We need a small camera quadcopter drone for people who have never flown one, teenagers and up. It goes out under our own name and a contract maker builds it, 50,000 a year. It has to forgive beginners. It will be flown in living rooms and in dry, calm weather outdoors, it will bump walls, and it will fall a metre onto a hard floor. When it flies level into a flat wall, the propellers must not be what touches first. The pilot must be able to tell front from back, also in a dim room. If the radio link drops or a propeller jams, the motors must stop within a second.

Keep it inside 360 x 360 mm and 120 mm high with everything fitted, and under 170 g ready to fly. It runs on 3.7 V. Plan on a mean draw of 20 W and 0.16 hours in the air per charge. At 3.7 V it should still lift 1.3 times its own weight, so that it can climb away from trouble. Control has to work at 30 m with our 2.4 GHz handset. The camera sends 640 x 480 live to a phone over Wi-Fi and also records to a microSD card (15 x 11 x 1 mm). We already sell a one-cell USB charging lead with a BT2.0 plug, and the battery must take it. Owners swap batteries by hand, without tools. A battery must not go in the wrong way round or fly out in a crash. Our repair desk wants to replace a worn motor without scrapping the airframe.

The maker is a general consumer-goods factory with its own toolroom, plastics and metalworking departments, electronics assembly, painting, printing and packing. Its regular suppliers do castings, springs, turned parts, textiles, rubber, plating and batteries.

**Design reasoning**

**What the air asks for**

I start with weight. I aim for 137 g, but my estimate for the parts as drawn is 153 g, so I size the lift for 153 g. Each rotor then carries 0.153 × 9.81 / 4 = 0.375 N in a hover. The energy is fixed too: 20 W for 0.16 h is 3.2 Wh. A 1,000 mAh cell at 3.7 V holds 3.7 Wh, which leaves 14% in reserve, and it weighs 25 g.

The simplest drive is a small brushed motor with the propeller on its spindle, say 75 mm across. For a given lift, the ideal power goes inversely with diameter. A 149 mm propeller needs 0.375 N × 3.0 m/s = 1.1 W of ideal power, and I estimate 2.1 W at the shaft. At the same quality a 75 mm one needs about 4.1 W, or 16.5 W for four. Out of 20 W that asks for motors over 80% efficient and leaves nothing for the camera. So I take large, slow propellers. Brushless motors could turn them directly and would outlast brushes, but each needs a three-phase driver. I choose brushed 8.5 × 20 mm motors with one gear stage and accept the brush wear.

**Four discs on two levels**

The rotor axes stand 157 mm apart across and 134 mm fore and aft. Side by side the tips clear by 8 mm; fore and aft the discs overlap by 15 mm. The rear pods therefore stand 17 mm higher, which leaves more than 11 mm between the blades where they cross. A flat square of 157 mm would also fit the 360 mm limit. I take the step because it saves 23 mm of length and gives the side view a low front and a high back. The price is that the rotors disturb each other's air a little. Orange propellers and red lamps mark the front, black propellers and green lamps the rear.

At the outer corner of each rotor a polypropylene bow of 80.3 mm radius stands on two spokes. It reaches at least 7 mm beyond the blade tips toward a flat wall. It also lies about 24 mm below them, so past roughly 16° of tilt a blade touches first. A bow at blade height would cure that, but needs taller, heavier supports. A finger that gets between the bows can be cut, so before release they must be joined into one guard at blade height, with no gap at the sides through which a finger reaches a blade. Its shape has to be worked out; the model still has the separate bows. For 1.1 m of double rail, 10 mm² in all, I estimate 10 g more, with its posts offset by the bows it replaces; the lift at 3.7 V is then 153 × 1.44 / 163 = 1.35 times the weight. That leaves only 4% to spare, so a sample must be weighed and its lift measured before the mould is cut.

**The drive**

A 12-tooth pinion drives a 65-tooth gear of module 0.3, a ratio of 5.42. The motor gives 0.85 mN·m per ampere above 0.15 A of idle current. With 90% gearing, 1.5 A gives 0.85 × 1.35 × 5.42 × 0.9 = 5.6 mN·m at the propeller, against an estimated 4.7 at 4,200 rpm in a hover. Full speed on a charged cell is 5,400 rpm. Thrust and torque go with speed squared, so lift becomes (5,400/4,200)² = 1.65 times the weight, for 7.8 mN·m. The 2.5 A limit allows 9.7. At 3.7 V I expect 5,040 rpm, or 1.44 times the weight.

At 9.7 mN·m the tooth force is 9.7 / 9.75 = 1.0 N. The gear hangs below the lower bush, which sees about 1.2 N, or 0.3 MPa on its bore. I expect greased brass bushes to carry that, so ball bearings stay out; their wear at 0.57 m/s has to be tested. The centres of the two bushes lie about 24 mm apart on a 2 mm stainless shaft. Lift of 0.62 N per rotor at full throttle goes from the gear's hub into the lower bush's flange.

One nylon moulding seats the motor and both bushes, so the gear centres don't depend on how two shells meet. Its screws lie behind windows in the gear, which lets the drive come out whole. The gear and the drive sleeve are acetal, the pinion nylon.

**A shell that is also the arms**

Separate arms would put a joint at each root, where bending is greatest. I mould the four arms with the fuselage as an upper and a lower ABS shell, and the split climbs 17 mm between the front and rear arms. The halves form closed boxes with walls of about 1 mm. At 50,000 a year injection moulding suits every plastic piece. It asks for even walls, about 0.75° of draft and slides for the side vents. The bushes are turned, and the shafts are headed from wire and ground.

For the fall I assume 1 m taken up over 10 mm: 1.5 J / 0.01 m = 150 N, or 100 times gravity. Two front legs and a tail skid take the ground. They are separate and held by two screws each, so a broken one can be replaced.

**Battery between two boards**

A hatch in the belly would take the place of the video board, so the pack slides in from the tail, along the centreline. The flight board hangs above it under the deck, and the video board lies below it. The cell is welded into a tray and lid with 1.2 mm of room above it for swelling. Its BT2.0 socket meets a plug held in a slotted wall, and takes the charging lead outside the aircraft. An off-centre fin stops a pack that comes upside down or tail first.

In the assumed fall the 31 g pack pushes with about 30 N. The door holds it low, at most 11 mm above its hinge. The latch sits 41 mm above the hinge, so it sees about 8 N. I estimate that it bears 20 N.

I expect 4.4 A in a hover and 7.6 A at full throttle at 3.7 V, or about 8.5 A on a charged cell. The connector is rated for 9 A, and 15 A in bursts. Four motors at their limit make 10 A, so that state must stay short. A blocked motor is held to 2.5 A, and all four are switched off after half a second. A lost link also turns the motor transistors off, after a time still to be set. This is firmware, with no separate stop circuit. If the program hangs, the propellers could keep turning, so the controller needs a watchdog timer that runs on its own clock, which isn't in the model yet. Unless the control loop keeps restarting it, it must reset the controller after 0.1 s, and the transistors' gate resistors then hold all four motors off. After a reset the motors must stay off until the pilot starts them again. Nothing brakes the propellers, though. With 3.2 kg·mm² each, against 4.7 mN·m of air drag in a hover, falling with speed squared, and 0.7 of motor friction, I estimate a second to standstill. So each motor also needs a transistor that shorts it to stop it, even without the controller.

Motor leads pass over the can, down a duct and along slotted ribs in the upper half of the arm to keyed plugs under the flight board. The lamps hang from the upper shell too, so no arm lead ties the shells together. Each radio has a 31 mm aerial, a quarter wave at 2.4 GHz; the video one stands in the nose, clear of boards and cell.

**Building it and opening it again**

The drives are built on the bench. With the upper shell upside down, the canopy, flight board, drives and lamps go in and the leads are plugged. The lower shell, with its lenses, closes it with 20 screws. The battery plug goes in through the open nose, then come the belly with camera and video board, the pack, the door and the nose cover. Legs, skid, guards and propellers follow.

To change a motor, the battery, the propeller, the nose cover and both front legs come off; each leg hides a frame screw. The belly is let down to unplug the cable between the boards, and the battery plug, which is glued into its cradle, has to be freed through the nose. Then the 20 frame screws and the drive's own two come out. The motor itself pushes out by hand. It is a bench job, not one for the owner.

**Check against the brief**

- Size: met as drawn, 321 × 297 × 101 mm against 360 × 360 × 120; the joined guard must keep to it.
- Forgiving beginners: gyro and barometer planned; limits on tilt and climb have to be set in the firmware and tried with new pilots.
- Mass under 170 g: estimated 153 g, or 163 g with the joined guard, to be weighed.
- 3.7 V: met, by one 3.7 V cell. 0.16 h at 20 W: takes 3.2 of its nominal 3.7 Wh; what it gives at 5.4 A has to be measured, then tested in flight.
- Lift of 1.3 times the weight at 3.7 V: 1.44 calculated, or 1.35 with the joined guard, to be tested with that guard on.
- Wall before propellers: met in level flight against a flat wall; missed beyond about 16° of tilt, and missed for a post or a finger, which can get between the bows. The joined guard must cure both; its bend in a bump has to be worked out.
- 1 m fall: to be tested. The lens openings weaken the arms' undersides, a landing on the skid loads the door's hinge pins, and the three-point stance tips most easily toward a rear corner, where its edge passes 24 mm from the centre. Before release, arms and pin seats must be worked out for 160 N, as the joined guard adds weight, and the skid's width for tipping.
- Front and back in dim light: colours and lamps provided, to be tested.
- Stop within a second: missed, by my estimate: a second of run-down follows the 0.5 s for a jam, or the delay for a lost link. Brake, watchdog and the lost link's time must be added; then jam, lost link and hung program all to be tested.
- 30 m control, live picture: to be tested. Card recording: socket and side slot provided, to be tested.
- Charging lead: its plug fits the pack's BT2.0 socket; polarity and end-of-charge voltage are to be confirmed with the buyer. Hand swap and wrong insertion: provided for, to be tried with users; the skid swings with the door, so the drone must be held in the hand for a swap. Battery retention: to be tested.
- Dry use: met; the vents are open, so rain is excluded.
- Motor replacement: provided for, at the cost of many screws and a glued plug, which needs a clip instead; to be tried at the repair desk.
- 50,000 a year: the processes suit it; tooling and cycle times are not costed.

design.py (build123d, millimetres) builds the pieces and their assembly, and ends with product, the parts list, where each made piece names the folder of its shop programs. Its other words: bodies: what moves as one, the first standing still; joins: how the copies of a body hold; joints: a tree, each at 0 in the pose drawn; after: joints that move first; holds_by: the pair that keeps a setting, or hand, or load; lifted: off the floor for this move; stops: copies that meet at the end of a range; couples: gears, screws, belts and cables; followers: pushed along until they touch; cables: drawn only; order: each copy with the way it comes from, and how far; show: about six seconds of the product at work; comes_out: pulls right out; limbs: a latch, tab or flap that bends as part of its piece; yearly: how many are made in a year; spec: the ratings, loads, sizes and flows of such a product; drives: what moves each axis; tools: tool points with their payload; balances: it walks, flies, swims or balances. Part 1 of 3:

FILE: design.py
"""Toy camera quadcopter: four geared brushed drives on two levels, in moulded shells."""
import functools
import math

from build123d import *


# ---------------------------------------------------------------- layout: nose toward -y, +x is the aircraft's left
ROTOR_X, ROTOR_Y = 78.5, 67
LEG_H, STEP = 30.5, 17  # floor of the front pods above the ground; the rear pods stand one step higher
FRONT, REAR, UP, DOWN = -1, 1, 1, -1
CORNERS = [(1, FRONT), (-1, FRONT), (-1, REAR), (1, REAR)]  # axes 1 to 4
ROTORS = ["front left", "front right", "rear right", "rear left"]
BLADE_ANGLES = [-42, 52, 45, 38]
ARM_ANGLE = math.degrees(math.atan2(ROTOR_Y, ROTOR_X))
WALL, DRAFT = 1.0, 0.75
TIGHT, SLIP, LEAD_IN = 0.045, 0.1, 0.3  # on the radius of a pressed and of a loose seat in plastic, and the chamfer that leads into it

# ---------------------------------------------------------------- thread-forming screws
SMALL_D, SMALL_L, SHORT_L, LARGE_D, LARGE_L, LEG_SCREW_L = 1.4, 5, 4, 1.7, 6, 7
SMALL_PILOT, LARGE_PILOT, SMALL_CLEAR, LARGE_CLEAR = 0.55, 0.68, 0.8, 0.95  # radii
SMALL_BOSS, LARGE_BOSS, RECESS_R, SEAT_T = 1.7, 1.9, 1.5, 1.2
PILOT_DEPTH = 4.7

# ---------------------------------------------------------------- pod: x points out along the arm, z rises from its floor
POD_R, POD_FLOOR_R, POD_TOP_R, POD_SPLIT, POD_H = 15.4, 13, 12.2, 7.5, 16.3
CONE_R, CONE_TOP_R, CONE_H = 5.9, 5, 23.3  # collar round the bearing tube
TOWER_R, TOWER_H, TOWER_TAPER, TOWER_SLOPE = 5.45, 28.4, 2.2, 15  # motor cover; its top rises inboard
DUCT_END, DUCT_W, DUCT_H = -18.5, 4.2, 29.6  # wire duct on the cover's inboard side
VENT_PITCH, VENT_LENGTHS = 2, (5, 7, 6)
FLOOR_HOLE_R, SLOT_R, SLOT_W, SLOT_HALF, SLOT_CORNER = 5.5, 9.4, 3.6, 26, 0.8
POD_SCREW_R = 13.1
POD_SCREWS = [(POD_SCREW_R, 0), (0, POD_SCREW_R), (0, -POD_SCREW_R)]
LEG_SCREW_X, EAR_Y, EAR_R, EAR_T = 11.5, 6.1, 2.4, 2.8
LEG_SCREWS = [(LEG_SCREW_X, EAR_Y), (LEG_SCREW_X, -EAR_Y)]

# ---------------------------------------------------------------- arms, with heights above their pod's floor
# next to the pod: distance inboard, half width, top, underside, share of the width that each flank takes
ARM_NECK = [(8, 12.4, 15.3, 1.1, 0.36), (13, 10.4, 15.3, 1.2, 0.35), (18, 8.9, 15.3, 2.2, 0.34), (25, 8.3, 15.3, 3.1, 0.33)]
# on to the fuselage: x and |y| of the inner edge, of the outer edge, top, underside, shares of the inner and the outer flank
ARM_ROWS = {
    FRONT: [(56.5, 37.6, 46, 51, 15.5, 3, 0.33, 0.33), (47, 29.3, 38.5, 45.6, 15.8, 3, 0.32, 0.33), (37, 20.5, 31.5, 40.5, 16.1, 3, 0.3, 0.33),
            (28, 13.7, 25.5, 36.3, 16.6, 3, 0.28, 0.33), (21.5, 10, 21, 34.9, 18.2, 3, 0.25, 0.32), (17.5, 8.2, 17.5, 35.7, 21.5, 3, 0.23, 0.32), (14.5, 7.2, 14.5, 36.6, 26, 3, 0.22, 0.32)],
    REAR: [(57, 36.6, 46.2, 49.8, 15.8, 3.2, 0.33, 0.33), (48, 27.5, 37.5, 43, 17.3, 3.2, 0.32, 0.33), (38, 17.4, 29.5, 36.5, 19.5, 3.2, 0.3, 0.33),
           (27, 6.9, 22.3, 31, 21.8, 3.2, 0.27, 0.33), (14.5, -1.6, 14.5, 25, 23.1, 3.2, 0.24, 0.32)],
}
KEEL_FLANK, FLANK_BULGE = 5.6, {UP: 10, DOWN: 22}  # width of the underside's flanks; how far the flanks are arched, in degrees
ARM_SCREW_INBOARD, ROOT_SCREW = 24.7, {FRONT: (25.4, 26), REAR: (25, 19)}
SPIGOT_R, SPIGOT_H = 1.45, 0.7  # locates the shells on each other
LENS_AT = {FRONT: (44.4, 38.8), REAR: (44.6, 36.5)}
LENS_L, LENS_W, LENS_LOW, LENS_ROUND, LENS_FLANGE = 31, 10, 1.4, 2.6, 0.8
LED_X, LED_Z, LED_R, LED_LEG, LED_PITCH = -4, 5.2, 1.5, 4, 2.5  # 3 mm lamp
FORK_HALF, KEEPERS_X, KEEPER_Z = 2.7, (11, -14), 10  # along the lens: the lamp's fork, and the slotted ribs that hold the leads above the seam

# ---------------------------------------------------------------- fuselage
HULL = [(-50, 15.2), (-25, 16.3), (5, 16.7), (28, 16.5), (41, 15.5), (55, 13.3)]  # y, half width
HULL_WIDEST, BELLY_Z, TUB_Z, SEAM_Z, DECK_Z = 48, 24, 33, 55.3, 70.8
STEP_Y = (-6.5, -2.2)  # where the split climbs from the front arms' level to the rear arms'
GILLS, BELLY_GILL, GILL_H = [(2, 40.5), (-1.8, 38.1), (-0.2, 35.7)], (3, 30.9), 1.2  # vents in the flanks: y of the front end, z
GILL_END = 14
TAIL_Y, TAIL_Z, TAIL_SLOPE, TAIL_BULGE = 27.3, 26, 0.49, 3
# canopy and nose cover: y and z of the rim, y and z of the crown, half width
CANOPY = [(-41.5, SEAM_Z, -46.2, SEAM_Z, 15.6), (-39.7, 59.4, -43.9, 61.2, 15.7), (-36, 62.5, -39, 65.9, 15.8), (-29, 65.5, -30.8, 69.9, 16), (-17, 68.7, -17.9, 73.5, 16.2),
          (0, 70.7, -0.3, 75.6, 16.5), (18, 71.2, 18, 76.2, 16.5), (32, 71.1, 32, 75.6, 16.1), (42, 70.9, 42, 74.5, 15.2), (48, DECK_Z, 47.9, 73.5, 14.2), (54, DECK_Z, 54, 72.3, 13.1)]
NOSE = [CANOPY[0], (-41, 48, -45.6, 47.6, 15.7), (-38.8, 40, -43.3, 38.8, 15.8), (-33.7, 31.5, -38, 29.8, 15.9), (-28, 24.5, -32.4, 22.8, 16), (-24.2, 20.5, -28.7, 18.8, 16.1)]
STRIPE_HALF, STRIPE_H, HOOD_WALL, RIM_BAND, RIM_LEDGE = 6.8, 0.6, 1.1, 0.24, 1
LOUVRE_Y, LOUVRE_PITCH, LOUVRES, LOUVRE_L = -33, 3.6, 8, 20  # in the deck, under the canopy
DECK_WINDOWS, FLOOR_WINDOWS = [(3.5, 19.5, 12.5), (31, 42, 10.3)], [(-14, -2, 9), (4, 22, 9)]  # y from, y to, half width; they save weight
CANOPY_SCREWS = [(-1, 70), (27, 70.3)]  # y, and z of the seat in the deck
CHIN_SCREWS, CHIN_CORNER, CHIN_MIDDLE = [(12, -26.6), (-12, -26.6)], (14.4, -22), -25.7
EYE_Y, EYE_Z, EYE_R, CAMERA_TILT = -43.6, 40, 4.7, 12
CAMERA_SETBACK, BARREL_R, BARREL_L, CAMERA_SIDE, CAMERA_DEPTH = 2, 3.5, 9.5, 8.5, 3
BELLY_WALL = 1.1
SADDLE_HALF, SADDLE_FOOT_Y, SADDLE_KNEE_Z = 4.6, -26.6, 29  # carries the camera
KEYS_Y, KEY_R, KEY_FLANGE_R, KEY_DISH_R, KEY_SEAT_Z, KEY_STEM = (-13.5, 3.2), 3.5, 4.4, 5.5, 25.7, 1.5
KEY_GAP, SWITCH_TRAVEL = 0.25, 0.25  # the idle stroke keeps the mouldings' scatter off the switch
KEY_TRAVEL = KEY_GAP + SWITCH_TRAVEL
POCKET_X, POCKET_Y, BELLY_SCREWS = (9.4, 15), (-5, 3.6), [(12.4, 1), (-12.4, 1)]
HINGE_Y, HINGE_Z, KNUCKLE_R, KNUCKLE_X, DOOR_OPEN = 17.5, 26, 2, 12.1, 120
PIN_R, PIN_L, PIN_X = 0.75, 8, 8.3  # the door's steel pins, and their inner ends
DOWEL_R, DOWELS = 0.9, [(13.3, 18.4), (-13.3, 18.4)]  # locate the belly in the lower shell
SKID_Y = 28.4
LATCH_Y, LATCH_Z, LATCH_W, LATCH_T, LATCH_GAP, LATCH_FOOT, LATCH_TAB_Y = 35, 65.6, 10, 1.2, 3.2, 1.6, 52.1  # the hairpin's bend, its upper leg, its lower leg and the tab's end
LATCH_BARB, LATCH_LEAD, LATCH_BEND, CATCH_Y, CATCH_GAP = 1.3, 20, 8, 45.3, 0.3
WINDOW_HALF, WINDOW_TOP = 7, 68.4  # in the door, round the latch's tab

# ---------------------------------------------------------------- legs: outer face at the root, middle and tip; inner face likewise (x from the screws, z down from the root)
LEG = dict(height=LEG_H, outer=(2.9, 0.8, -4.6), inner=(-3.9, -4.9, -8.3), pocket=19)
SKID = dict(height=TAIL_Z, outer=(5.4, 0.5, -10), inner=(-2.5, -5.6, -13.9), pocket=12)
LEG_ROOT_W, LEG_TIP_W = 7.2, 5
SKID_GROOVE_X, SKID_GROOVE_W, SKID_GROOVE_DEPTH = (-9, -5.2), 1.8, 0.7

# ---------------------------------------------------------------- drive
MODULE, GEAR_TEETH, PINION_TEETH, PINION_SHIFT, BACKLASH = 0.3, 65, 12, 0.4, 0.04
MOTOR_X = -MODULE * ((GEAR_TEETH + PINION_TEETH) / 2 + PINION_SHIFT)  # centre distance of the stage
GEAR_Z, GEAR_W, GEAR_HUB_R, GEAR_HUB_Z, GEAR_WINDOWS, GEAR_WINDOW_R = 2.5, 2, 2.25, 0.7, 5, (4.5, 7.8)
# behind two of the gear's windows, so that a drive comes out whole
CARRIER_SCREWS = [(r * math.cos(a), s * r * math.sin(a)) for r, a in [(sum(GEAR_WINDOW_R) / 2, 1.5 * math.tau / GEAR_WINDOWS)] for s in (1, -1)]
CUP_R, CUP_H = 2.75, 2.5  # the carrier's ears are cups that fit over the shell's bosses
PINION_Z, PINION_W, PINION_WAY_R = 2.9, 2.5, 2.4  # clear of the arm's floor when the spindle drops by its end play
MOTOR_R, MOTOR_L, MOTOR_Z, MOTOR_GRIP, SPINDLE_R, SPINDLE_OUT = 4.25, 20, 6, 5, 0.5, 4.7  # 8520 coreless motor
CRUSH_RIBS, CRUSH_W = 3, 1  # grip the can
SHAFT_R, JOURNAL_R, SHAFT_Z, SHAFT_L, KNURL_L = 1, 0.98, 1.5, 37, 4
SHAFT_TOP_R = 0.9  # so that the upper knurl passes through the bushes
BUSH_R, BUSH_L, BUSH_FLANGE_R, BUSH_FLANGE_T = 2, 2, 2.5, 0.5  # 4 x 2 seat
BUSH_TIGHT, BUSH_LEAD = 0.03, (0.2, 0.35)
TUBE_R, TUBE_H, SOCKET_H, END_PLAY = 3.65, 32.5, 12, 0.2
JOURNAL_L = TUBE_H - SHAFT_Z  # the shaft steps down level with the upper bush, below the sleeve
SLEEVE_R, SLEEVE_TOP, SLEEVE_FLATS_Z, SLEEVE_FLATS, SLEEVE_PLAY = 1.95, 43.4, 39, 3, 0.06
STEM_R, HUB_R, HUB_Z, HUB_TOP, CAP_SEAT_R, CAP_SEAT_H, CAP_R, CAP_H = 2.9, 3.6, 39.8, 44.5, 2.25, 3.5, 3.4, 9
CAP_RING, CAP_RING_Z = 0.03, 2.8  # a ring on the hub clicks into the cap; as deep as ABS strips off its core
CAP_PLAY, CAP_NIP, NAIL_GAP = 0.03, 0.03, 0.5  # only the ring grips, so that a fingernail lifts the cap with about 12 N
# blade: radius, leading edge, trailing edge, height of the mid-chord, pitch angle, thickness
BLADE = [(2.4, 1.7, -1.7, 42.3, 28, 1.7), (7, 3.2, -1.8, 42.3, 32, 1.6), (13, 5.2, -2.1, 42.4, 32, 1.4), (21, 7.4, -3.2, 42.6, 30, 1.25), (30, 9, -5, 43.2, 25, 1.15), (40, 9.5, -6.6, 44.1, 20, 1.1),
         (50, 9, -7.3, 45.4, 15, 1.05), (59, 7.9, -7.1, 46.8, 12, 1), (66, 6.6, -6.5, 48.1, 11, 1), (70.5, 5.2, -5.8, 49, 10, 1), (73, 3, -5.1, 49.5, 10, 1), (74.3, -0.2, -4.2, 49.6, 10, 0.9)]
BLADE_LAND, CAMBER = 0.7, 0.045

# ---------------------------------------------------------------- guard
GUARD_R, GUARD_HALF, GUARD_CORNER, GUARD_ROOT = 80.3, 48, 6.5, 10.3
GUARD_Z, GUARD_RISE, GUARD_W, GUARD_ROOT_W, GUARD_T, GUARD_ROOT_T = 18.3, 7.1, 3.5, 4.5, 3, 3.8
GUARD_BOSS, GUARD_SPIGOT_R = 2.7, 1.55
GUARD_SCREWS = [(GUARD_ROOT * math.cos(math.radians(GUARD_HALF)), s * GUARD_ROOT * math.sin(math.radians(GUARD_HALF))) for s in (1, -1)]

# ---------------------------------------------------------------- battery and boards
PACK_L, PACK_W, PACK_H, PACK_WALL, PACK_Y, PACK_Z = 57, 28.6, 11.8, 1, -26.6, TUB_Z + WALL  # the lid and its tongues stand clear of the cell, which swells
PACK_CORNER, PACK_LEAD, PACK_TAB, PACK_KEY_X, PACK_KEY_H, LID_T = 1.5, 0.7, 6, -9, 2.5, 1.1
CELL_L, CELL_W, CELL_H, CELL_Y = 50, 26, 8.5, 5.7
GUARD_STRIP_X, GUARD_STRIP_L = (2, 12), 3.6  # the cell's protection circuit, taped to its front
# BT2.0 connector: its place on the pack's front, body, the socket's nose, the plug's length, pins and solder cups
POWER_X, POWER_Z, POWER_W, POWER_H, POWER_FACE, POWER_BACK = -9.6, 5.5, 6.4, 3.4, -1, 2.3
NOSE_W, NOSE_H, NOSE_L, PLUG_L, PLUG_GAP, POLE_PITCH, POLE_R, CUP_L = 5, 2.2, 4, 6.5, 0.5, 2.6, 0.5, 2
WAIST_W, WAIST_L, PLUG_WAIST = 5.4, 1.3, 4.9  # grooves in their sides, by which a slotted wall holds each
BESIDE_BOSS = (-3.9, -2.9, 2.9, 3.7)  # where the motor's and the lamp's leads pass the screw boss at the arm's root
ARM_MOUTH = (13.6, -19, 47.8)  # where they leave a front arm, above the battery
LEAD_D, LAMP_LEAD_D, SUPPLY_D, LINK_D, FLEX_T, COAX_D = 0.8, 0.6, 1.8, 1.4, 0.15, 0.8
PACK_RIBS_Y, GUIDE_X, GUIDE_Y, GUIDE_RAMP = (-7.2, 28.5), 11.5, 34, (3, 1.4)
RAIL_Y, RAIL_H, RAIL_RAMP = (-24, 30), 1, 5
FLIGHT_W, FLIGHT_L, FLIGHT_T, FLIGHT_AT = 25, 44, 0.8, (0, 3, 56)
BOARD_CORNER = 1.5
FLIGHT_HOLES = [(sx * 9.7, sy * 19.2) for sx in (1, -1) for sy in (1, -1)]
VIDEO_W, VIDEO_Y, VIDEO_T, VIDEO_Z = 29.6, (-23.5, 17.1), 0.8, 28.4
VIDEO_SCREWS, VIDEO_POSTS = [(12.6, -7.2), (-12.6, -7.2)], [(13.6, -14.6), (-13.3, -20)]
SWITCH_SIDE, SWITCH_BODY, SWITCH_H = 5.1, 0.9, 1.5
LINK_HOLE, LINK_HOLE_SIZE, FLEX_Y = (12.9, -28.2), (3.4, 7.4), -28.3  # the hole lets the link's plug through
# on the boards, in their own coordinates
MOTOR_SOCKET, LAMP_SOCKET = (11, 14.4), (10, 8.5)  # |x| and |y| of their mouths, under the flight board
MOTOR_SOCKET_SIZE, LAMP_SOCKET_SIZE, MOTOR_PITCH, LAMP_PITCH = (4.2, 4.5, 1.6), (4, 4.2, 2.9), 1.2, 1
SUPPLY_PADS, AERIAL_PAD, BAROMETER_AT = [(5.7, -19.4), (-5.7, -19.4)], (5.6, 20.4), (0, -10.6)
FLIGHT_LINK, VIDEO_LINK, FLEX_SOCKET = (0, -20.6), (10.6, -21.8), (-2.7, -21)
MODULE_Y, MODULE_SIDE, MODULE_H, COAX_PLUG = -5.3, 15.4, 2.4, (-4.5, 6.1)
CARD_SOCKET, CARD_SIZE, CARD_SLOT = (-13.9, 9.9), (12, 11.4, 1.4), (12, 1.4)  # microSD, 11 x 1: it stands 1.5 out of the right flank
LINK_SIZE, FLEX_SIZE = (6, 4.2, 2.9), (16.1, 5.6, 2)
FOAM_SIDE, FOAM_CORNER, FOAM_T, FOAM_WINDOW_R = 7.6, 1, 2, 1.8
AERIAL_R, AERIAL_H, AERIAL_L = 0.4, 7, 31  # a quarter wave at 2.4 GHz
VIDEO_AERIAL, FERRULE_R, FERRULE_L = (9, -31, 29), 0.8, 3  # upright in the nose, clear of the boards and the cell


# ================================================================ helpers
STANDING = (Align.CENTER, Align.CENTER, Align.MIN)


def tan(degrees):
    return math.tan(math.radians(degrees))


def polar(r, degrees):
    return r * math.cos(math.radians(degrees)), r * math.sin(math.radians(degrees))


def peg(r, tip, root, at=(0, 0), draft=DRAFT):
    """A boss or core pin along z: radius r at its tip, widening to its root."""
    h, plane = abs(root - tip), Plane((*at, tip), x_dir=(0.6, 0.8, 0), z_dir=(0, 0, root - tip))
    return Solid.make_cone(r, r + h * tan(draft), h, plane) if draft else Solid.make_cylinder(r, h, plane)


def spigot(r, tip, root, at=(0, 0), draft=DRAFT):
    """A peg with a chamfered tip."""
    edge = tip + math.copysign(LEAD_IN, root - tip)
    return peg(r - LEAD_IN, tip, edge, at, 45) + peg(r, edge, root, at, draft)


def lead_in(r, z, side, at=(0, 0)):
    """The chamfer of a hole whose mouth, at z, looks up or down."""
    return peg(r - SLIP, z - side * (LEAD_IN + SLIP), z + side * SLIP, at, 45)


def fin(xs, ys, tip, root, draft=DRAFT):
    """A rib or block along z: xs by ys at its tip, widening to its root."""
    (x0, x1), (y0, y1) = sorted(xs), sorted(ys)
    ends = [(tip, 0), (root, abs(root - tip) * tan(draft))]
    return Solid.make_loft([Wire.make_polygon([(x0 - g, y0 - g, z), (x1 + g, y0 - g, z), (x1 + g, y1 + g, z), (x0 - g, y1 + g, z)]) for z, g in ends], ruled=True)


def across(points, x0=-120, x1=120):
    """A side profile of (y, z) corners, drawn through from x0 to x1."""
    return Solid.extrude(Face(Wire.make_polygon([(x0, y, z) for y, z in points])), (x1 - x0, 0, 0))


def even(rows, count, by):
    """Rows at even steps (measured in the columns by), on curves that pass through the given ones and never overshoot."""
    steps = [math.dist(a[by], b[by]) for a, b in zip(rows, rows[1:])]
    rates = [[(v - u) / h for u, v in zip(a, b)] for a, b, h in zip(rows, rows[1:], steps)]
    slopes = [rates[0], *([2 * p * q / (p + q) if p * q > 0 else 0 for p, q in zip(a, b)] for a, b in zip(rates, rates[1:])), rates[-1]]
    out = []
    for i in range(count):
        s, k = i * sum(steps) / (count - 1), 0
        while k < len(steps) - 1 and s > steps[k]:
            s, k = s - steps[k], k + 1
        t, h = s / steps[k], steps[k]
        out.append([(1 + 2 * t) * (1 - t) ** 2 * a + t * (1 - t) ** 2 * h * p + t * t * (3 - 2 * t) * b + t * t * (t - 1) * h * q for a, b, p, q in zip(rows[k], rows[k + 1], slopes[k], slopes[k + 1])])
    return out


def floor_z(end):
    return LEG_H + STEP * (end == REAR)


def tail_y(z):
    return TAIL_Y + TAIL_SLOPE * (z - TAIL_Z)


def pod_place(sx, end):
    return Pos(sx * ROTOR_X, end * ROTOR_Y, floor_z(end)) * Rot(0, 0, math.degrees(math.atan2(end * ROTOR_Y, sx * ROTOR_X)))


def lens_place(sx, end):
    return Pos(sx * LENS_AT[end][0], end * LENS_AT[end][1], floor_z(end)) * Rot(pod_place(sx, end).orientation)


def arm_screws(sx, end):
    return [pod_place(sx, end) * Pos(-ARM_SCREW_INBOARD, 0, 0), Pos(sx * ROOT_SCREW[end][0], end * ROOT_SCREW[end][1], floor_z(end))]


def pod_screws(sx, end):
    return [pod_place(sx, end) * Pos(x, y, 0) for x, y in POD_SCREWS]


def pair(shape):
    return [shape, shape.mirror(Plane.YZ)]


CAMERA_PLACE = Pos(0, EYE_Y, EYE_Z) * Rot(CAMERA_TILT, 0, 0) * Pos(0, CAMERA_SETBACK + BARREL_L, 0)
SOCKET = Pos(POWER_X, PACK_Y, PACK_Z + POWER_Z)
PLUG = SOCKET * Pos(0, POWER_FACE - PLUG_GAP, 0)


# ================================================================ arms and pods
def arm_rows(end):
    (c, s), rows = polar(1, ARM_ANGLE), []
    for inboard, half, top, low, share in ARM_NECK:
        x, y = ROTOR_X - inboard * c, ROTOR_Y - inboard * s
        rows.append((x + half * s, y - half * c, x - half * s, y + half * c, top, low, share, share))
    return even(rows + ARM_ROWS[end], 17, slice(0, 5))


def flank(run, rise, bulge, inset, top_inset, below):
    """Three points (across, up) of an arched flank from the split to the crest, or of its inside."""
    arch = min(math.radians(bulge), math.radians(68) - math.atan2(run, rise))
    lean, radius = math.atan2(run, rise) - arch, math.hypot(run, rise) / 2 / math.sin(arch)
    cx, cz = radius * math.cos(lean), -radius * math.sin(lean)
    return [(cx - math.sqrt((radius - inset) ** 2 - (z - cz) ** 2), z) for z in (-below, (rise - top_inset) * 0.6, rise - top_inset)]


@functools.cache
def arm_loft(end, side, wall=0):
    """Half of a left arm, above or below the split; with a wall, the room in it."""
    rows, sections = arm_rows(end), []
    for k, row in enumerate(rows):
        before, after = rows[max(k - 1, 0)], rows[min(k + 1, len(rows) - 1)]
        a, b = (Vector(row[i], end * row[i + 1], floor_z(end) + POD_SPLIT) for i in (0, 2))
        way, width, level = (b - a).normalized(), (b - a).length, 4 if side == UP else 5
        runs = [Vector(after[i] - before[i], end * (after[i + 1] - before[i + 1]), 0) for i in (0, 2)]
        if wall and k in (0, len(rows) - 1):
            a, b = (p + (runs[0] + runs[1]).normalized() * (0.3 if k else -0.3) for p in (a, b))
        slant = [1 / run.normalized().cross(way).length for run in runs]
        climb = math.hypot(1, (after[level] - before[level]) / runs[0].cross(way).length)
        rise, spans = abs(row[level] - POD_SPLIT), [share * width for share in row[6:]] if side == UP else (KEEL_FLANK, KEEL_FLANK)
        one, two = ([p + way * (s * u) + Vector(0, 0, side * z) for u, z in flank(span, rise, FLANK_BULGE[side], wall * (1 + (f - 1) * (0.85 if side == UP else 0.45)), wall * climb, wall * 0.4)]
                    for p, s, span, f in zip((a, b), (1, -1), spans, slant))
        sections.append(Wire([Edge.make_three_point_arc(*one), Edge.make_line(one[2], two[2]), Edge.make_three_point_arc(*two[::-1]), Edge.make_line(two[0], one[0])]))
    return Solid.make_loft(sections)


def tower_top(drop):
    return Plane((MOTOR_X, 0, TOWER_H - drop), z_dir=(tan(TOWER_SLOPE), 0, 1))


def motor_cover(wall):
    """Its sloping roof stands 0.3 above the can's rim, so the motor can't leave its seat."""
    with BuildPart() as cover:
        add(peg(TOWER_R - wall, DUCT_H - wall, POD_SPLIT + 1 + wall, (MOTOR_X, 0), TOWER_TAPER))
        add(fin((DUCT_END + wall, MOTOR_X), (-DUCT_W / 2 + wall, DUCT_W / 2 - wall), DUCT_H - wall, POD_SPLIT + 3))
        split(bisect_by=tower_top(wall), keep=Keep.BOTTOM)
    return cover.part


@functools.cache
def pod_top(wall=0):
    """The pod above the split, with its collar and motor cover; with a wall, the room in it."""
    low = POD_SPLIT - wall / 2
    with BuildPart() as pod:
        with BuildSketch(Plane.XZ):
            with BuildLine():
                ThreePointArc((POD_R - wall, low), (POD_R - 0.5 - wall, 11.5 - wall / 4), (POD_TOP_R + 1.1 - wall * 0.85, POD_H - 0.7 - wall / 2))
                ThreePointArc((POD_TOP_R + 1.1 - wall * 0.85, POD_H - 0.7 - wall / 2), (POD_TOP_R + 0.65 - wall * 0.7, POD_H - 0.2 - wall * 0.85), (POD_TOP_R - wall / 2, POD_H - wall))
                Polyline((POD_TOP_R - wall / 2, POD_H - wall), (CONE_R - wall, POD_H - wall), (CONE_TOP_R - wall * 0.9, CONE_H - wall), (0, CONE_H - wall), (0, low), (POD_R - wall, low))
            make_face()
        revolve(axis=Axis.Z)
        add(motor_cover(wall))
        add(fin((MOTOR_X + 3, -3), (-2.2 + wall, 2.2 - wall), CONE_H - 2.5 - wall, POD_SPLIT + 3))
    return pod.part


@functools.cache
def pod_bowl(wall=0):
    """The pod below the split; with a wall, the room in it."""
    top = POD_SPLIT + wall / 2
    with BuildPart() as pod:
        with BuildSketch(Plane.XZ):
            with BuildLine():
                ThreePointArc((POD_R - wall, top), (POD_R - 0.55 - wall, 3.6 + wall / 4), (POD_FLOOR_R - wall / 2, wall))
                Polyline((POD_FLOOR_R - wall / 2, wall), (0, wall), (0, top), (POD_R - wall, top))
            make_face()
        revolve(axis=Axis.Z)
    return pod.part


# ================================================================ fuselage
@functools.cache
def hull(side, wall=0):
    """The fuselage's plan, with the draft of the shell above or below the split."""
    outlines = []
    for z in (BELLY_Z - 8, DECK_Z + 8):
        left, right = ([Vector(s * (half - wall - side * (z - HULL_WIDEST) * tan(DRAFT)), y, z) for y, half in HULL] for s in (1, -1))
        outlines.append(Wire([Edge.make_spline(left), Edge.make_line(left[-1], right[-1]), Edge.make_spline(right[::-1]), Edge.make_line(right[0], left[0])]))
    return Solid.make_loft(outlines, ruled=True)


@functools.cache
def side_prism(reach=20):
    """The fuselage from the side, out to the rims that canopy, nose cover and tail door lie on."""
    top, nose = ([row[:2] for row in rows] for rows in (CANOPY, NOSE))
    top[-2:] = [(tail_y(DECK_Z) - WALL, DECK_Z)]
    low = (tail_y(nose[-1][1]) - WALL, nose[-1][1])
    with BuildPart() as prism:
        with BuildSketch(Plane.YZ):
            with BuildLine():
                Spline(*top)
                Polyline(top[-1], low, nose[-1])
                Spline(*nose)
            make_face()
        extrude(amount=reach, both=True)
    return prism.part


@functools.cache
def below_split(drop=0):
    front, rear = (floor_z(end) + POD_SPLIT - drop for end in (FRONT, REAR))
    return across([(-120, 0), (-120, front), (STEP_Y[0] + drop, front), (STEP_Y[1] + drop, rear), (120, rear), (120, 0)])


@functools.cache
def under_deck():
    line = []
    for y, z, crown_y, crown_z, _ in CANOPY[:-2]:
        inward = Vector(y - crown_y, z - crown_z).normalized() * WALL * 1.05
        line.append((y + inward.X, z + inward.Y))
    line.append((HULL[-1][0] - 1, DECK_Z - WALL - 0.1))
    with BuildPart() as prism:
        with BuildSketch(Plane.YZ):
            with BuildLine():
                Spline(*line)
                Polyline(line[-1], (line[-1][0], TUB_Z), (HULL[0][0] + 1, TUB_Z), (HULL[0][0] + 1, SEAM_Z), line[0])
            make_face()
        extrude(amount=20, both=True)
    return prism.part


def gills(rows, side, reach=18):
    """Slots through one flank of the fuselage."""
    with BuildPart() as slots:
        with BuildSketch(Plane.YZ.offset(side * (HULL[2][1] - 2 * WALL))):
            for y, z in rows:
                with Locations(((y + GILL_END) / 2, z)):
                    SlotOverall(GILL_END - y, GILL_H)
        extrude(amount=side * (reach - HULL[2][1] + 2 * WALL))
    return slots.part


# ---------------------------------------------------------------- upper shell
@functools.cache
def upper_skin():
    with BuildPart() as skin:
        add(hull(UP))
        add(side_prism(), mode=Mode.INTERSECT)
        add(below_split(), mode=Mode.SUBTRACT)
        for end in (FRONT, REAR):
            add(pair(arm_loft(end, UP) + pod_place(1, end) * pod_top()))
    return skin.part


def pack_rib(s, y, outer, root, inner=PACK_W / 2 - 1.1):
    """Holds the battery down."""
    return fin((s * inner, s * outer), (y - WALL / 2, y + WALL / 2), PACK_Z + PACK_H + 0.2, root, 0.6)


def pack_guide(s, outer, root):
    """At the bay's mouth: a rib across, braced by one along that has a ramp. The left one is wider, and stops the key of a pack that comes tail first."""
    low, (run, rise) = PACK_Z + PACK_H + 0.2, GUIDE_RAMP
    inner = GUIDE_X - 0.5 if s * PACK_KEY_X > 0 else abs(PACK_KEY_X) - 1.5
    ramp = across([(GUIDE_Y - 2 * run, low - rise), (GUIDE_Y + run, low - rise), (GUIDE_Y + run, low + 2 * rise)])
    along = fin((s * GUIDE_X, s * (GUIDE_X + 0.8)), (PACK_RIBS_Y[1], GUIDE_Y), low, root, 0.6) - ramp
    return pack_rib(s, PACK_RIBS_Y[1], outer, root, inner) + along


def lamp_fork(root):
    """Hangs into the lens and holds the lamp, so that no lead ties the two shells together."""
    xs, r = (LED_X + 1.1, LED_X + 2.1), LED_R + 0.03
    seat = Solid.make_cylinder(r, 3, Plane((LED_X, 0, LED_Z), z_dir=(1, 0, 0)))
    return fin(xs, (-FORK_HALF, FORK_HALF), LED_Z - 1, root, 0.6) - seat - fin((LED_X, LED_X + 3), (-r, r), LED_Z, LED_Z - 2, 3)


def lead_keeper(x):
    """The arm's leads are pressed into its slot."""
    return fin((x - 0.4, x + 0.4), (-LEAD_D - 0.9, LEAD_D + 0.9), KEEPER_Z, CONE_H, 0.6) - fin((x - 1, x + 1), (-LEAD_D, LEAD_D), KEEPER_Z + 2.5, KEEPER_Z - 1, 0.6)


def upper_arm_room(end):
    pod, lens = pod_place(1, end), lens_place(1, end)
    with BuildPart() as room:
        add(arm_loft(end, UP, WALL))
        add(pod * pod_top(WALL))
        add([at * peg(SMALL_BOSS, POD_SPLIT - 1, POD_H) for at in pod_screws(1, end)], mode=Mode.SUBTRACT)
        add([at * peg(LARGE_BOSS, POD_SPLIT - 1, CONE_H + 2) for at in arm_screws(1, end)], mode=Mode.SUBTRACT)
        add([pod * peg(SMALL_BOSS, POD_SPLIT - 1, CONE_H, at) for at in CARRIER_SCREWS], mode=Mode.SUBTRACT)
        add([pod * (peg(GUARD_SPIGOT_R + WALL, POD_H - SPIGOT_H - SEAT_T, POD_H, at) + peg(SMALL_BOSS, POD_H + SEAT_T - SMALL_L - 0.4, POD_H, at)) for at in GUARD_SCREWS], mode=Mode.SUBTRACT)
        # ribs that hold the lens down
        add([lens * fin((-WALL / 2, WALL / 2), (s * (LENS_W / 2 - 0.6), s * 12), POD_SPLIT - 1, CONE_H) for s in (1, -1)], mode=Mode.SUBTRACT)
        add([lens * rib for rib in (lamp_fork(CONE_H), *map(lead_keeper, KEEPERS_X))], mode=Mode.SUBTRACT)
    return room.part


@functools.cache
def upper_room():
    with BuildPart() as room:
        add(hull(UP, WALL))
        add(under_deck(), mode=Mode.INTERSECT)
        for end in (FRONT, REAR):
            add(pair(upper_arm_room(end)))
        # bosses for the flight board, pads for the canopy's screws, the door's catch
        add([peg(SMALL_BOSS, FLIGHT_AT[2] + FLIGHT_T, DECK_Z + 2, (x, y + FLIGHT_AT[1])) for x, y in FLIGHT_HOLES], mode=Mode.SUBTRACT)
        add([peg(SMALL_BOSS + 1.3, z - SEAT_T, z + 3, (0, y)) for y, z in CANOPY_SCREWS], mode=Mode.SUBTRACT)
        add(fin((-LATCH_W / 2 - 1, LATCH_W / 2 + 1), (CATCH_Y, CATCH_Y + WALL), LATCH_Z + LATCH_T + CATCH_GAP, DECK_Z + 2), mode=Mode.SUBTRACT)
        add([rib for s in (1, -1) for rib in (pack_rib(s, PACK_RIBS_Y[0], 17, DECK_Z + 2), pack_guide(s, 17, DECK_Z + 2))], mode=Mode.SUBTRACT)
    return room.part


def upper_posts():
    """What hangs below the split: the spigots, the lamps' forks and the battery's guides."""
    spigots = [at * spigot(SPIGOT_R, POD_SPLIT - SPIGOT_H, POD_SPLIT + 0.5) for corner in CORNERS for at in arm_screws(*corner)]
    return spigots + [lens_place(*corner) * lamp_fork(POD_SPLIT) for corner in CORNERS] + [pack_guide(s, 15.1, floor_z(REAR) + POD_SPLIT) for s in (1, -1)]


def upper_pilots():
    deep, r = POD_SPLIT + PILOT_DEPTH, SMALL_PILOT - 0.02
    pilots = [peg(r, FLIGHT_AT[2] + FLIGHT_T + PILOT_DEPTH, FLIGHT_AT[2], (x, y + FLIGHT_AT[1]), 0.55) for x, y in FLIGHT_HOLES]
    for corner in CORNERS:
        pilots += [at * peg(r, deep - 0.2, POD_SPLIT - 1.5, draft=0.55) for at in pod_screws(*corner) + arm_screws(*corner)]
        pilots += [pod_place(*corner) * peg(r, deep, POD_SPLIT - 1.5, at, 0.55) for at in CARRIER_SCREWS]
    return pilots


def upper_openings():
    pod = [peg(TUBE_R + 0.1 + SLIP, CONE_H - WALL - 0.2, CONE_H + 1, draft=0)]
    pod += [peg(GUARD_SPIGOT_R + SLIP, POD_H - SPIGOT_H - SLIP, POD_H + 1, at, 0) + peg(SMALL_PILOT - 0.02, POD_H + SEAT_T - SMALL_L - 0.6, POD_H, at, 0.55) for at in GUARD_SCREWS]
    for k, length in enumerate(VENT_LENGTHS):
        x = (k - 1.3) * VENT_PITCH
        pod.append(fin((MOTOR_X - x - 0.5, MOTOR_X - x + 0.5), (-length / 2, length / 2), TOWER_H + x * tan(TOWER_SLOPE) - WALL - 0.25, DUCT_H + 1, 0))
    deck = [peg(SMALL_CLEAR, z - SEAT_T - 0.2, z + 2, (0, y), 0) + peg(SMALL_BOSS + 0.1, z, z + 2.5, (0, y), 0) for y, z in CANOPY_SCREWS]
    sill = FLIGHT_AT[2] + FLIGHT_T + PILOT_DEPTH + WALL  # the louvres end one wall above the pilots of the flight board's bosses
    deck += [fin((-LOUVRE_L / 2, LOUVRE_L / 2), (y, y + LOUVRE_PITCH / 2), sill, DECK_Z + 2, 0) for k in range(LOUVRES) for y in [LOUVRE_Y + k * LOUVRE_PITCH]]
    deck += [fin((-half, half), (y0, y1), DECK_Z - 2, DECK_Z + 2) for y0, y1, half in DECK_WINDOWS]
    return deck + [pod_place(*corner) * hole for corner in CORNERS for hole in pod]


def make_upper_shell():
    with BuildPart() as shell:
        add(upper_skin())
        add(upper_room(), mode=Mode.SUBTRACT)
        add(upper_posts())
        add(upper_pilots() + upper_openings(), mode=Mode.SUBTRACT)
    return shell.part


# ---------------------------------------------------------------- lower shell
@functools.cache
def lower_skin():
    with BuildPart() as skin:
        add(hull(DOWN))
        add(side_prism(), mode=Mode.INTERSECT)
        add(below_split(), mode=Mode.INTERSECT)
        split(bisect_by=Plane.XY.offset(TUB_Z), keep=Keep.TOP)
        for end in (FRONT, REAR):
            add(pair(arm_loft(end, DOWN) + pod_place(1, end) * pod_bowl()))
        add([pod_place(sx, FRONT) * peg(LARGE_BOSS, 0, PILOT_DEPTH, at) for sx in (1, -1) for at in LEG_SCREWS])
        add([pod_place(sx, FRONT) * fin((LEG_SCREW_X, LEG_SCREW_X + LEG["outer"][0] - 0.1), (-LEG_ROOT_W / 2, LEG_ROOT_W / 2), 0, 3.5) for sx in (1, -1)])  # bears the leg's heel
        # under the floor: bosses for the belly and the video aerial, posts on the video board
        add([peg(LARGE_BOSS, VIDEO_Z + VIDEO_T, TUB_Z + 0.5, at) for at in BELLY_SCREWS])
        add([peg(WALL, VIDEO_Z + VIDEO_T, TUB_Z + 0.5, at) for at in VIDEO_POSTS])
        add(peg(SMALL_BOSS + 0.1, VIDEO_AERIAL[2] + 0.5, TUB_Z + 0.5, VIDEO_AERIAL[:2]))
    return skin.part


def lens_outline(grown, low, high):
    """The lens's plan, grown all round."""
    with BuildPart() as prism:
        with BuildSketch(Plane.XY.offset(low)):
            SlotOverall(LENS_L + 2 * grown, LENS_W + 2 * grown)
        extrude(amount=high - low)
    return prism.part


def lower_arm_room(end):
    pod = pod_place(1, end)
    with BuildPart() as room:
        add(arm_loft(end, DOWN, WALL))
        add(pod * pod_bowl(WALL))
        add([at * peg(RECESS_R + 0.85, POD_SPLIT + 1, 0) for at in pod_screws(1, end) + arm_screws(1, end)], mode=Mode.SUBTRACT)
        add(lens_place(1, end) * lens_outline(WALL + SLIP / 2, 0, POD_SPLIT - WALL), mode=Mode.SUBTRACT)  # the lens's seat
        if end == FRONT:
            add([pod * peg(LARGE_BOSS, PILOT_DEPTH + 0.6, 0, at) for at in LEG_SCREWS], mode=Mode.SUBTRACT)
    return room.part


def pack_rail(s):
    """Guides the battery all the way, from a ramp at the mouth."""
    x, (front, rear) = PACK_W / 2 + 0.05, RAIL_Y
    plan = [(x, front), (x, rear - RAIL_RAMP), (x + 1.3, rear), (x + 1.6, rear), (x + 1.6, front)]
    return Solid.extrude(Face(Wire.make_polygon([(s * u, y, TUB_Z) for u, y in plan])), (0, 0, WALL + RAIL_H))


@functools.cache
def lower_room():
    with BuildPart() as room:
        add(hull(DOWN, WALL))
        add(fin((-20, 20), (-45, 50), TUB_Z + WALL, SEAM_Z + 2, 0), mode=Mode.INTERSECT)
        for end in (FRONT, REAR):
            add(pair(lower_arm_room(end)))
        add([pack_rail(s) for s in (1, -1)], mode=Mode.SUBTRACT)
    return room.part


def lower_posts():
    """The battery plug's cradle: a slotted wall takes the push and pull of the pack, between two ribs whose ends are the pack's stop."""
    seat, top, side = PACK_Z + POWER_Z - POWER_H / 2, PACK_Z + POWER_Z + POWER_H / 2, POWER_W / 2 + SLIP
    y = PLUG.position.Y - PLUG_WAIST
    wall = fin((POWER_X - side - 0.5, POWER_X + side + 0.5), (y - WALL / 2, y + WALL / 2), top, TUB_Z + 0.5, 0.55)
    slot = fin((POWER_X - WAIST_W / 2 - 0.03, POWER_X + WAIST_W / 2 + 0.03), (y - 2, y + 2), seat, top + 1, 0.55)
    ribs = [fin((POWER_X + s * (side + 0.05), POWER_X + s * (side + 0.9)), (y - 1.2, PACK_Y - 0.4), top, TUB_Z + 0.5, 0.55) for s in (1, -1)]
    return [wall - slot + ribs]


def lower_sockets():
    socket = peg(SPIGOT_R + SLIP, POD_SPLIT - SPIGOT_H, POD_SPLIT + 1.5, draft=0) + lead_in(SPIGOT_R + SLIP, POD_SPLIT, UP)
    return [at * socket for corner in CORNERS for at in arm_screws(*corner)]


def floor_slot(first, last):
    with BuildPart() as slot:
        with BuildSketch(Plane.XY.offset(-0.4)) as plan:
            Circle(SLOT_R + SLOT_W / 2)
            Circle(SLOT_R - SLOT_W / 2, mode=Mode.SUBTRACT)
            Polygon((0, 0), polar(2 * SLOT_R, first), polar(2 * SLOT_R, last), align=None, mode=Mode.INTERSECT)
            fillet([v for v in plan.vertices() if min(abs(math.degrees(math.atan2(v.Y, v.X)) - a) for a in (first, last)) < 0.1], SLOT_CORNER)
        extrude(amount=WALL + 0.6)
    return slot.part


def screw_recess(seat, through):
    return peg(RECESS_R, seat, -1) + peg(SMALL_CLEAR, through, seat - 0.5, draft=0)


def floor_opening(xs, ys):
    with BuildPart() as opening:
        with BuildSketch(Plane.XY.offset(TUB_Z - 0.5)):
            with Locations((sum(xs) / 2, sum(ys) / 2)):
                RectangleRounded(xs[1] - xs[0], ys[1] - ys[0], 1.4)
        extrude(amount=WALL + 0.7)
    return opening.part


def lower_openings():
    holes = [peg(LARGE_PILOT, TUB_Z + WALL + 0.2, VIDEO_Z, at, 0) for at in BELLY_SCREWS]
    holes += [peg(DOWEL_R + SLIP, PACK_Z + 0.2, TUB_Z - 1, at, 0) for at in DOWELS]
    *at, foot = VIDEO_AERIAL
    holes += [peg(FERRULE_R + 0.03, foot + FERRULE_L, foot, at, 0) + lead_in(FERRULE_R, foot + 0.5, DOWN, at) + peg(AERIAL_R + 0.15, PACK_Z + 0.2, foot, at, 0)]
    # in the floor: the camera's way up, the link cable's hole, the windows
    (x, y), (w, l) = LINK_HOLE, LINK_HOLE_SIZE
    floor = [((-SADDLE_HALF - 0.35, SADDLE_HALF + 0.35), (-40, SADDLE_FOOT_Y)), ((x - w / 2, x + w / 2), (y - l / 2, y + l / 2))]
    floor += [((-half, half), (y0, y1)) for y0, y1, half in FLOOR_WINDOWS]
    holes += [floor_opening(xs, ys) for xs, ys in floor]
    for sx, end in CORNERS:
        short = 12 * (end == FRONT)  # the leg's bosses shorten the outer slots
        pod = [peg(FLOOR_HOLE_R, WALL + 0.2, -1, draft=0), peg(SMALL_CLEAR, 2.4, -1, (MOTOR_X, 0), 0)]
        pod += [floor_slot(a - SLOT_HALF + short * (a == 45) * 2, a + SLOT_HALF - short * (a == -45) * 2) for a in (45, 135, -135, -45)]
        pod += [peg(LARGE_PILOT, PILOT_DEPTH + 0.8, -1, at, 0) for at in LEG_SCREWS if end == FRONT]
        holes += [pod_place(sx, end) * hole for hole in pod]
        holes += [at * screw_recess(POD_SPLIT - SEAT_T, POD_SPLIT + 0.01) for at in pod_screws(sx, end)]
        holes += [at * screw_recess(POD_SPLIT - SPIGOT_H - SEAT_T, POD_SPLIT - SPIGOT_H + 0.2) for at in arm_screws(sx, end)]
        holes += [lens_place(sx, end) * lens_outline(SLIP, 0, POD_SPLIT - WALL + 0.2)]
    return holes


def make_lower_shell():
    with BuildPart() as shell:
        add(lower_skin())
        add(lower_room(), mode=Mode.SUBTRACT)
        add(lower_posts())
        add(lower_sockets(), mode=Mode.SUBTRACT)
        add(lower_openings() + [gills(GILLS, s) for s in (1, -1)], mode=Mode.SUBTRACT)
    return shell.part


# ---------------------------------------------------------------- canopy and nose cover
def hood_section(row, wall, shift=0):
    """An arch over the fuselage, with a band along each rim and a raised stripe along its crown; with a wall, its plain inside."""
    y, z, crown_y, crown_z, half = row
    out = Vector(0, crown_y - y, crown_z - z)
    h, out = out.length, out.normalized()
    base = Vector(0, y, z) + Vector(1, 0, 0).cross(out) * shift
    at = lambda x, up: base + Vector(x, 0, 0) + out * up
    shoulder, band = h - 0.25 - STRIPE_H, RIM_BAND * h
    if wall:
        side = [(half + 0.2 - wall, -1.8), (half - RIM_LEDGE - 0.55, band - wall * 0.9)]
    else:
        side = [(half + 0.2, -1.5), (half - 0.1, band - 0.25), (half - RIM_LEDGE, band)]
    (x0, up0), up1 = side[-1], shoulder - wall
    cheek = [side[-1], (x0 * 0.62 + STRIPE_HALF * 0.38, up0 * 0.42 + up1 * 0.58), (STRIPE_HALF, up1)]
    step = [cheek[2]] if wall else [cheek[2], (STRIPE_HALF - 0.5, h - 0.25)]
    edges = [Edge.make_line(at(s * a[0], a[1]), at(s * b[0], b[1])) for s in (1, -1) for line in (side, step) for a, b in zip(line, line[1:])]
    edges += [Edge.make_three_point_arc(*(at(s * x, up) for x, up in cheek)) for s in (1, -1)]
    edges += [Edge.make_three_point_arc(at(*step[-1]), at(0, h - wall * 1.15), at(-step[-1][0], step[-1][1])), Edge.make_line(at(*side[0]), at(-side[0][0], side[0][1]))]
    return Wire(edges)


@functools.cache
def hood(which, wall=0):
    rows = CANOPY if which == "canopy" else NOSE
    rows = even(rows[:-1] if wall and which == "canopy" else rows, 22 if which == "canopy" else 8, slice(2, 4))
    sections = [hood_section(row, wall) for row in rows]
    if wall:
        sections[0] = hood_section(rows[0], wall, 0.3 if which == "canopy" else -0.3)
    return Solid.make_loft(sections)


def canopy_bosses():
    return [peg(SMALL_BOSS, z, z + 5.1, (0, y)) for y, z in CANOPY_SCREWS]


def canopy_pilots():
    return [peg(SMALL_PILOT, z + PILOT_DEPTH - 0.35, z - 1, (0, y), 0) for y, z in CANOPY_SCREWS]


@functools.cache
def canopy_skin():
    """The hood, with its tail trimmed to the arch of the door."""
    end, radius = tail_y(DECK_Z) + TAIL_BULGE, 48
    with BuildPart() as skin:
        add(hood("canopy"))
        add(fin((-20, 20), (end - 6, end + 6), DECK_Z - 4, DECK_Z + 8, 0) - peg(radius - 0.9, DECK_Z + 9, DECK_Z - 5, (0, end - radius), 6), mode=Mode.SUBTRACT)
    return skin.part


def under_canopy(reach=20):
    """The fuselage and the door, which the canopy lies on."""
    return [side_prism(reach), across([(TAIL_Y, DECK_Z), (90, DECK_Z), (90, 0), (TAIL_Y, 0)], -reach, reach)]


def make_canopy():
    with BuildPart() as canopy:
        add(canopy_skin())
        add(hood("canopy", HOOD_WALL), mode=Mode.SUBTRACT)
        add(under_canopy(), mode=Mode.SUBTRACT)
        add(canopy_bosses())
        add(canopy_pilots(), mode=Mode.SUBTRACT)
    return canopy.part

def chin_plate():
    x, y = CHIN_CORNER
    with BuildPart() as plate:
        with BuildSketch(Plane.XY.offset(BELLY_Z - WALL)):
            with BuildLine():
                ThreePointArc((-x, y), (0, CHIN_MIDDLE), (x, y))
                Polyline((x, y), (15.6, y - 1.6), (15.6, y - 5.7), (10, y - 8), (-10, y - 8), (-15.6, y - 5.7), (-15.6, y - 1.6), (-x, y))
            make_face()
        extrude(amount=WALL)
    return plate.part


def nose_tongues():
    """Two ribs that reach up behind the canopy's edge."""
    y = CANOPY[0][2] + HOOD_WALL + 0.9
    side = [(y + 1.3, SEAM_Z + 2), (y + 0.75, SEAM_Z + 2), (y + 0.1, SEAM_Z), (y - 0.6, SEAM_Z - 0.01), (y + 0.1, 47.5), (y + 1.8, 40), (y + 2, 40)]
    return [across(side, s * 6 - 0.5, s * 6 + 0.5) for s in (1, -1)]


def eye(length=14):
    return Solid.make_cylinder(EYE_R, length, Plane((0, EYE_Y + 6, EYE_Z), z_dir=(0, -1, 0)))


@functools.cache
def nose_skin():
    with BuildPart() as skin:
        add(hood("nose"))
        split(bisect_by=Plane.XY.offset(BELLY_Z - WALL), keep=Keep.TOP)
        add(side_prism(), mode=Mode.SUBTRACT)
        add(chin_plate())
        add([peg(LARGE_CLEAR, BELLY_Z, BELLY_Z - 2, at, 0) for at in CHIN_SCREWS], mode=Mode.SUBTRACT)
    return skin.part


def nose_room():
    return hood("nose", HOOD_WALL).split(Plane.XY.offset(BELLY_Z))


def make_nose_cover():
    with BuildPart() as nose:
        add(nose_skin())
        add(nose_room(), mode=Mode.SUBTRACT)
        add(nose_tongues())
        add(eye(), mode=Mode.SUBTRACT)
    return nose.part


# ---------------------------------------------------------------- belly housing, keys and tail door
@functools.cache
def belly_side():
    with BuildPart() as prism:
        with BuildSketch(Plane.YZ):
            with BuildLine():
                Polyline((HINGE_Y + KNUCKLE_R, HINGE_Z), (HINGE_Y + KNUCKLE_R + 0.15, TUB_Z), (-45, TUB_Z), (-45, BELLY_Z), (HINGE_Y, BELLY_Z))
                RadiusArc((HINGE_Y, BELLY_Z), (HINGE_Y + KNUCKLE_R, HINGE_Z), -KNUCKLE_R)
            make_face()
        extrude(amount=20, both=True)
        add(side_prism(), mode=Mode.INTERSECT)
    return prism.part


@functools.cache
def belly_skin():
    with BuildPart() as skin:
        add(belly_side())
        add(hull(DOWN), mode=Mode.INTERSECT)
        add([peg(LARGE_BOSS, BELLY_Z + PILOT_DEPTH + 0.6, BELLY_Z, at) for at in CHIN_SCREWS])
    return skin.part


@functools.cache
def belly_room():
    with BuildPart() as room:
        add(hull(DOWN, BELLY_WALL))
        add(fin((-20, 20), (-45, 25), BELLY_Z + WALL, TUB_Z + 1, 0), mode=Mode.INTERSECT)
        for s in (1, -1):
            add(fin((s * (POCKET_X[0] - WALL), s * 17), (POCKET_Y[0] - WALL, POCKET_Y[1] + WALL), VIDEO_Z, BELLY_Z), mode=Mode.SUBTRACT)
            # the ear that the door's pin is pressed into
            add(fin((s * (KNUCKLE_X + 0.2), s * 17), (HINGE_Y - KNUCKLE_R - 0.1, 26), HINGE_Z + KNUCKLE_R, BELLY_Z), mode=Mode.SUBTRACT)
        add([peg(LARGE_BOSS, BELLY_Z + PILOT_DEPTH + 0.6, BELLY_Z, at) for at in CHIN_SCREWS], mode=Mode.SUBTRACT)
        add([peg(KEY_DISH_R + 0.4, KEY_SEAT_Z, BELLY_Z, (0, y)) for y in KEYS_Y], mode=Mode.SUBTRACT)
        add([fin((math.copysign(abs(x) - 1, x), math.copysign(17, x)), (y - 0.5, y + 0.5), VIDEO_Z, BELLY_Z) for x, y in VIDEO_POSTS], mode=Mode.SUBTRACT)
        add([peg(SMALL_BOSS, VIDEO_Z, BELLY_Z, at) for at in VIDEO_SCREWS], mode=Mode.SUBTRACT)
        add([peg(SMALL_PILOT, VIDEO_Z + VIDEO_T - SHORT_L - 0.55, VIDEO_Z + 0.2, at, 0) for at in VIDEO_SCREWS])
    return room.part


def belly_openings():
    holes = [fin((s * POCKET_X[0], s * POCKET_X[1]), POCKET_Y, VIDEO_Z - WALL, BELLY_Z - 1) for s in (1, -1)]
    holes += [peg(LARGE_CLEAR, VIDEO_Z + 0.2, BELLY_Z, at, 0) for at in BELLY_SCREWS]
    holes += [peg(LARGE_PILOT, BELLY_Z + PILOT_DEPTH + 0.8, BELLY_Z - 1, at, 0) for at in CHIN_SCREWS]
    dish = math.degrees(math.atan2(KEY_DISH_R - KEY_R - 0.2, 0.7))
    holes += [peg(KEY_R + 0.2, BELLY_Z + 0.7, BELLY_Z - 0.1, (0, y), dish) + peg(KEY_R + 0.2, KEY_SEAT_Z + 0.2, BELLY_Z, (0, y), 0) for y in KEYS_Y]
    return holes + [fin((-KNUCKLE_X - 0.15, KNUCKLE_X + 0.15), (HINGE_Y - KNUCKLE_R - 0.3, HINGE_Y + 5), BELLY_Z + WALL + 0.2, BELLY_Z - 1, 0)]


def pin_hole(s, r, inner, mouth, reach):
    """A hole for one of the door's pins, from x = inner out to reach, with a chamfer at its mouth."""
    return Pos(0, HINGE_Y, HINGE_Z) * Rot(0, s * 90, 0) * (peg(r, inner, reach, draft=0) + lead_in(r, mouth, UP))


def card_slot(reach=18):
    """In the right flank, in line with the card's socket."""
    (x, y), (length, height) = CARD_SOCKET, CARD_SLOT
    with BuildPart() as slot:
        with BuildSketch(Plane.YZ.offset(x - 0.8)):
            with Locations((y, VIDEO_Z + VIDEO_T + height / 2 + SLIP)):
                RectangleRounded(length, height, 0.3)
        extrude(amount=0.8 - x - reach)
    return slot.part


def belly_side_holes(s, reach=18):
    return [gills([BELLY_GILL], s, reach) if s > 0 else card_slot(reach), pin_hole(s, PIN_R - TIGHT, KNUCKLE_X - 0.2, PIN_X + PIN_L + SLIP, reach)]


def belly_dowels():
    return [spigot(DOWEL_R, PACK_Z - 0.1, HINGE_Z + KNUCKLE_R - 0.5, at, 0.55) for at in DOWELS]


def saddle_sides():
    """Back and front of the camera's saddle, as (y, z) from its foot up."""
    top = (CAMERA_PLACE * Pos(0, 0, 1.5)).position
    back = [(SADDLE_FOOT_Y, BELLY_Z + WALL / 2), (top.Y + (top.Z - SADDLE_KNEE_Z) * tan(CAMERA_TILT), SADDLE_KNEE_Z), (top.Y, top.Z)]
    return back, [(y - t, z) for (y, z), t in zip(back, (1.4, 1.4, 1.2))]


def camera_saddle():
    """A forked post with two gussets, so that camera, flex and video board come out together with the belly."""
    (back, front), low = saddle_sides(), BELLY_Z + WALL / 2
    top, under = back[2][1], (CAMERA_PLACE * Pos(0, 0, -CAMERA_SIDE / 2 - 1)).position
    gusset = across([(back[0][0] - 0.5, low), (VIDEO_Y[0] - 0.5, low), (under.Y - 0.3, under.Z), (back[1][0] - 0.5, back[1][1])], -6, 6)
    with BuildPart() as saddle:
        add(across(back + front[::-1], -6, 6))
        add([gusset & fin((s * (SADDLE_HALF - 1.1), s * 6), (-40, -20), top, low) for s in (1, -1)])
        add(fin((-SADDLE_HALF, SADDLE_HALF), (-40, -20), top + 0.1, low - 0.1), mode=Mode.INTERSECT)
        add(CAMERA_PLACE * Solid.make_cylinder(BARREL_R + SLIP, 8, Plane((0, 2, 0), z_dir=(0, -1, 0))), mode=Mode.SUBTRACT)
        add(CAMERA_PLACE * fin((-BARREL_R - SLIP, BARREL_R + SLIP), (-6, 2), 0, 5, 2), mode=Mode.SUBTRACT)
    return saddle.part


def make_belly_housing():
    with BuildPart() as belly:
        add(belly_skin())
        add(belly_room(), mode=Mode.SUBTRACT)
        add([camera_saddle(), *belly_dowels()])
        add(belly_openings() + belly_side_holes(1) + belly_side_holes(-1), mode=Mode.SUBTRACT)
    return belly.part


def make_key():
    top = VIDEO_Z - SWITCH_H - KEY_GAP - KEY_SEAT_Z
    with BuildPart() as key:
        with BuildSketch(Plane.XZ):
            Polygon((0, -KEY_STEM), (KEY_R, -KEY_STEM), (KEY_R, 0), (KEY_FLANGE_R, 0), (KEY_FLANGE_R, top), (0, top), align=None)
        revolve(axis=Axis.Z)
        fillet(key.edges().filter_by(GeomType.CIRCLE).sort_by(Axis.Z)[0], 0.4)
    return key.part


@functools.cache
def tail(inset=0):
    """All that lies ahead of the door's arched, leaning face."""
    y, reach = tail_y(TAIL_Z - 2) - inset, 16.6
    with BuildPart() as ahead:
        with BuildSketch(Plane.XY.offset(TAIL_Z - 2)):
            with BuildLine():
                ThreePointArc((-reach - 1, y - 0.35), (0, y + TAIL_BULGE), (reach + 1, y - 0.35))
                Polyline((reach + 1, y - 0.35), (reach + 1, -20), (-reach - 1, -20), (-reach - 1, y - 0.35))
            make_face()
        extrude(amount=58, dir=Vector(0, TAIL_SLOPE, 1).normalized())
    return ahead.part


@functools.cache
def door_skin():
    front, cheek = HINGE_Y + KNUCKLE_R + 0.4, TUB_Z - 0.2
    with BuildPart() as skin:
        add(across([(front, TAIL_Z), (60, TAIL_Z), (60, DECK_Z - 0.2), (tail_y(DECK_Z - 0.2) - WALL, DECK_Z - 0.2), (tail_y(cheek) - WALL, cheek), (front + 0.15, cheek)], -20, 20))
        add(hull(DOWN), mode=Mode.INTERSECT)
        add(tail(), mode=Mode.INTERSECT)
    return skin.part
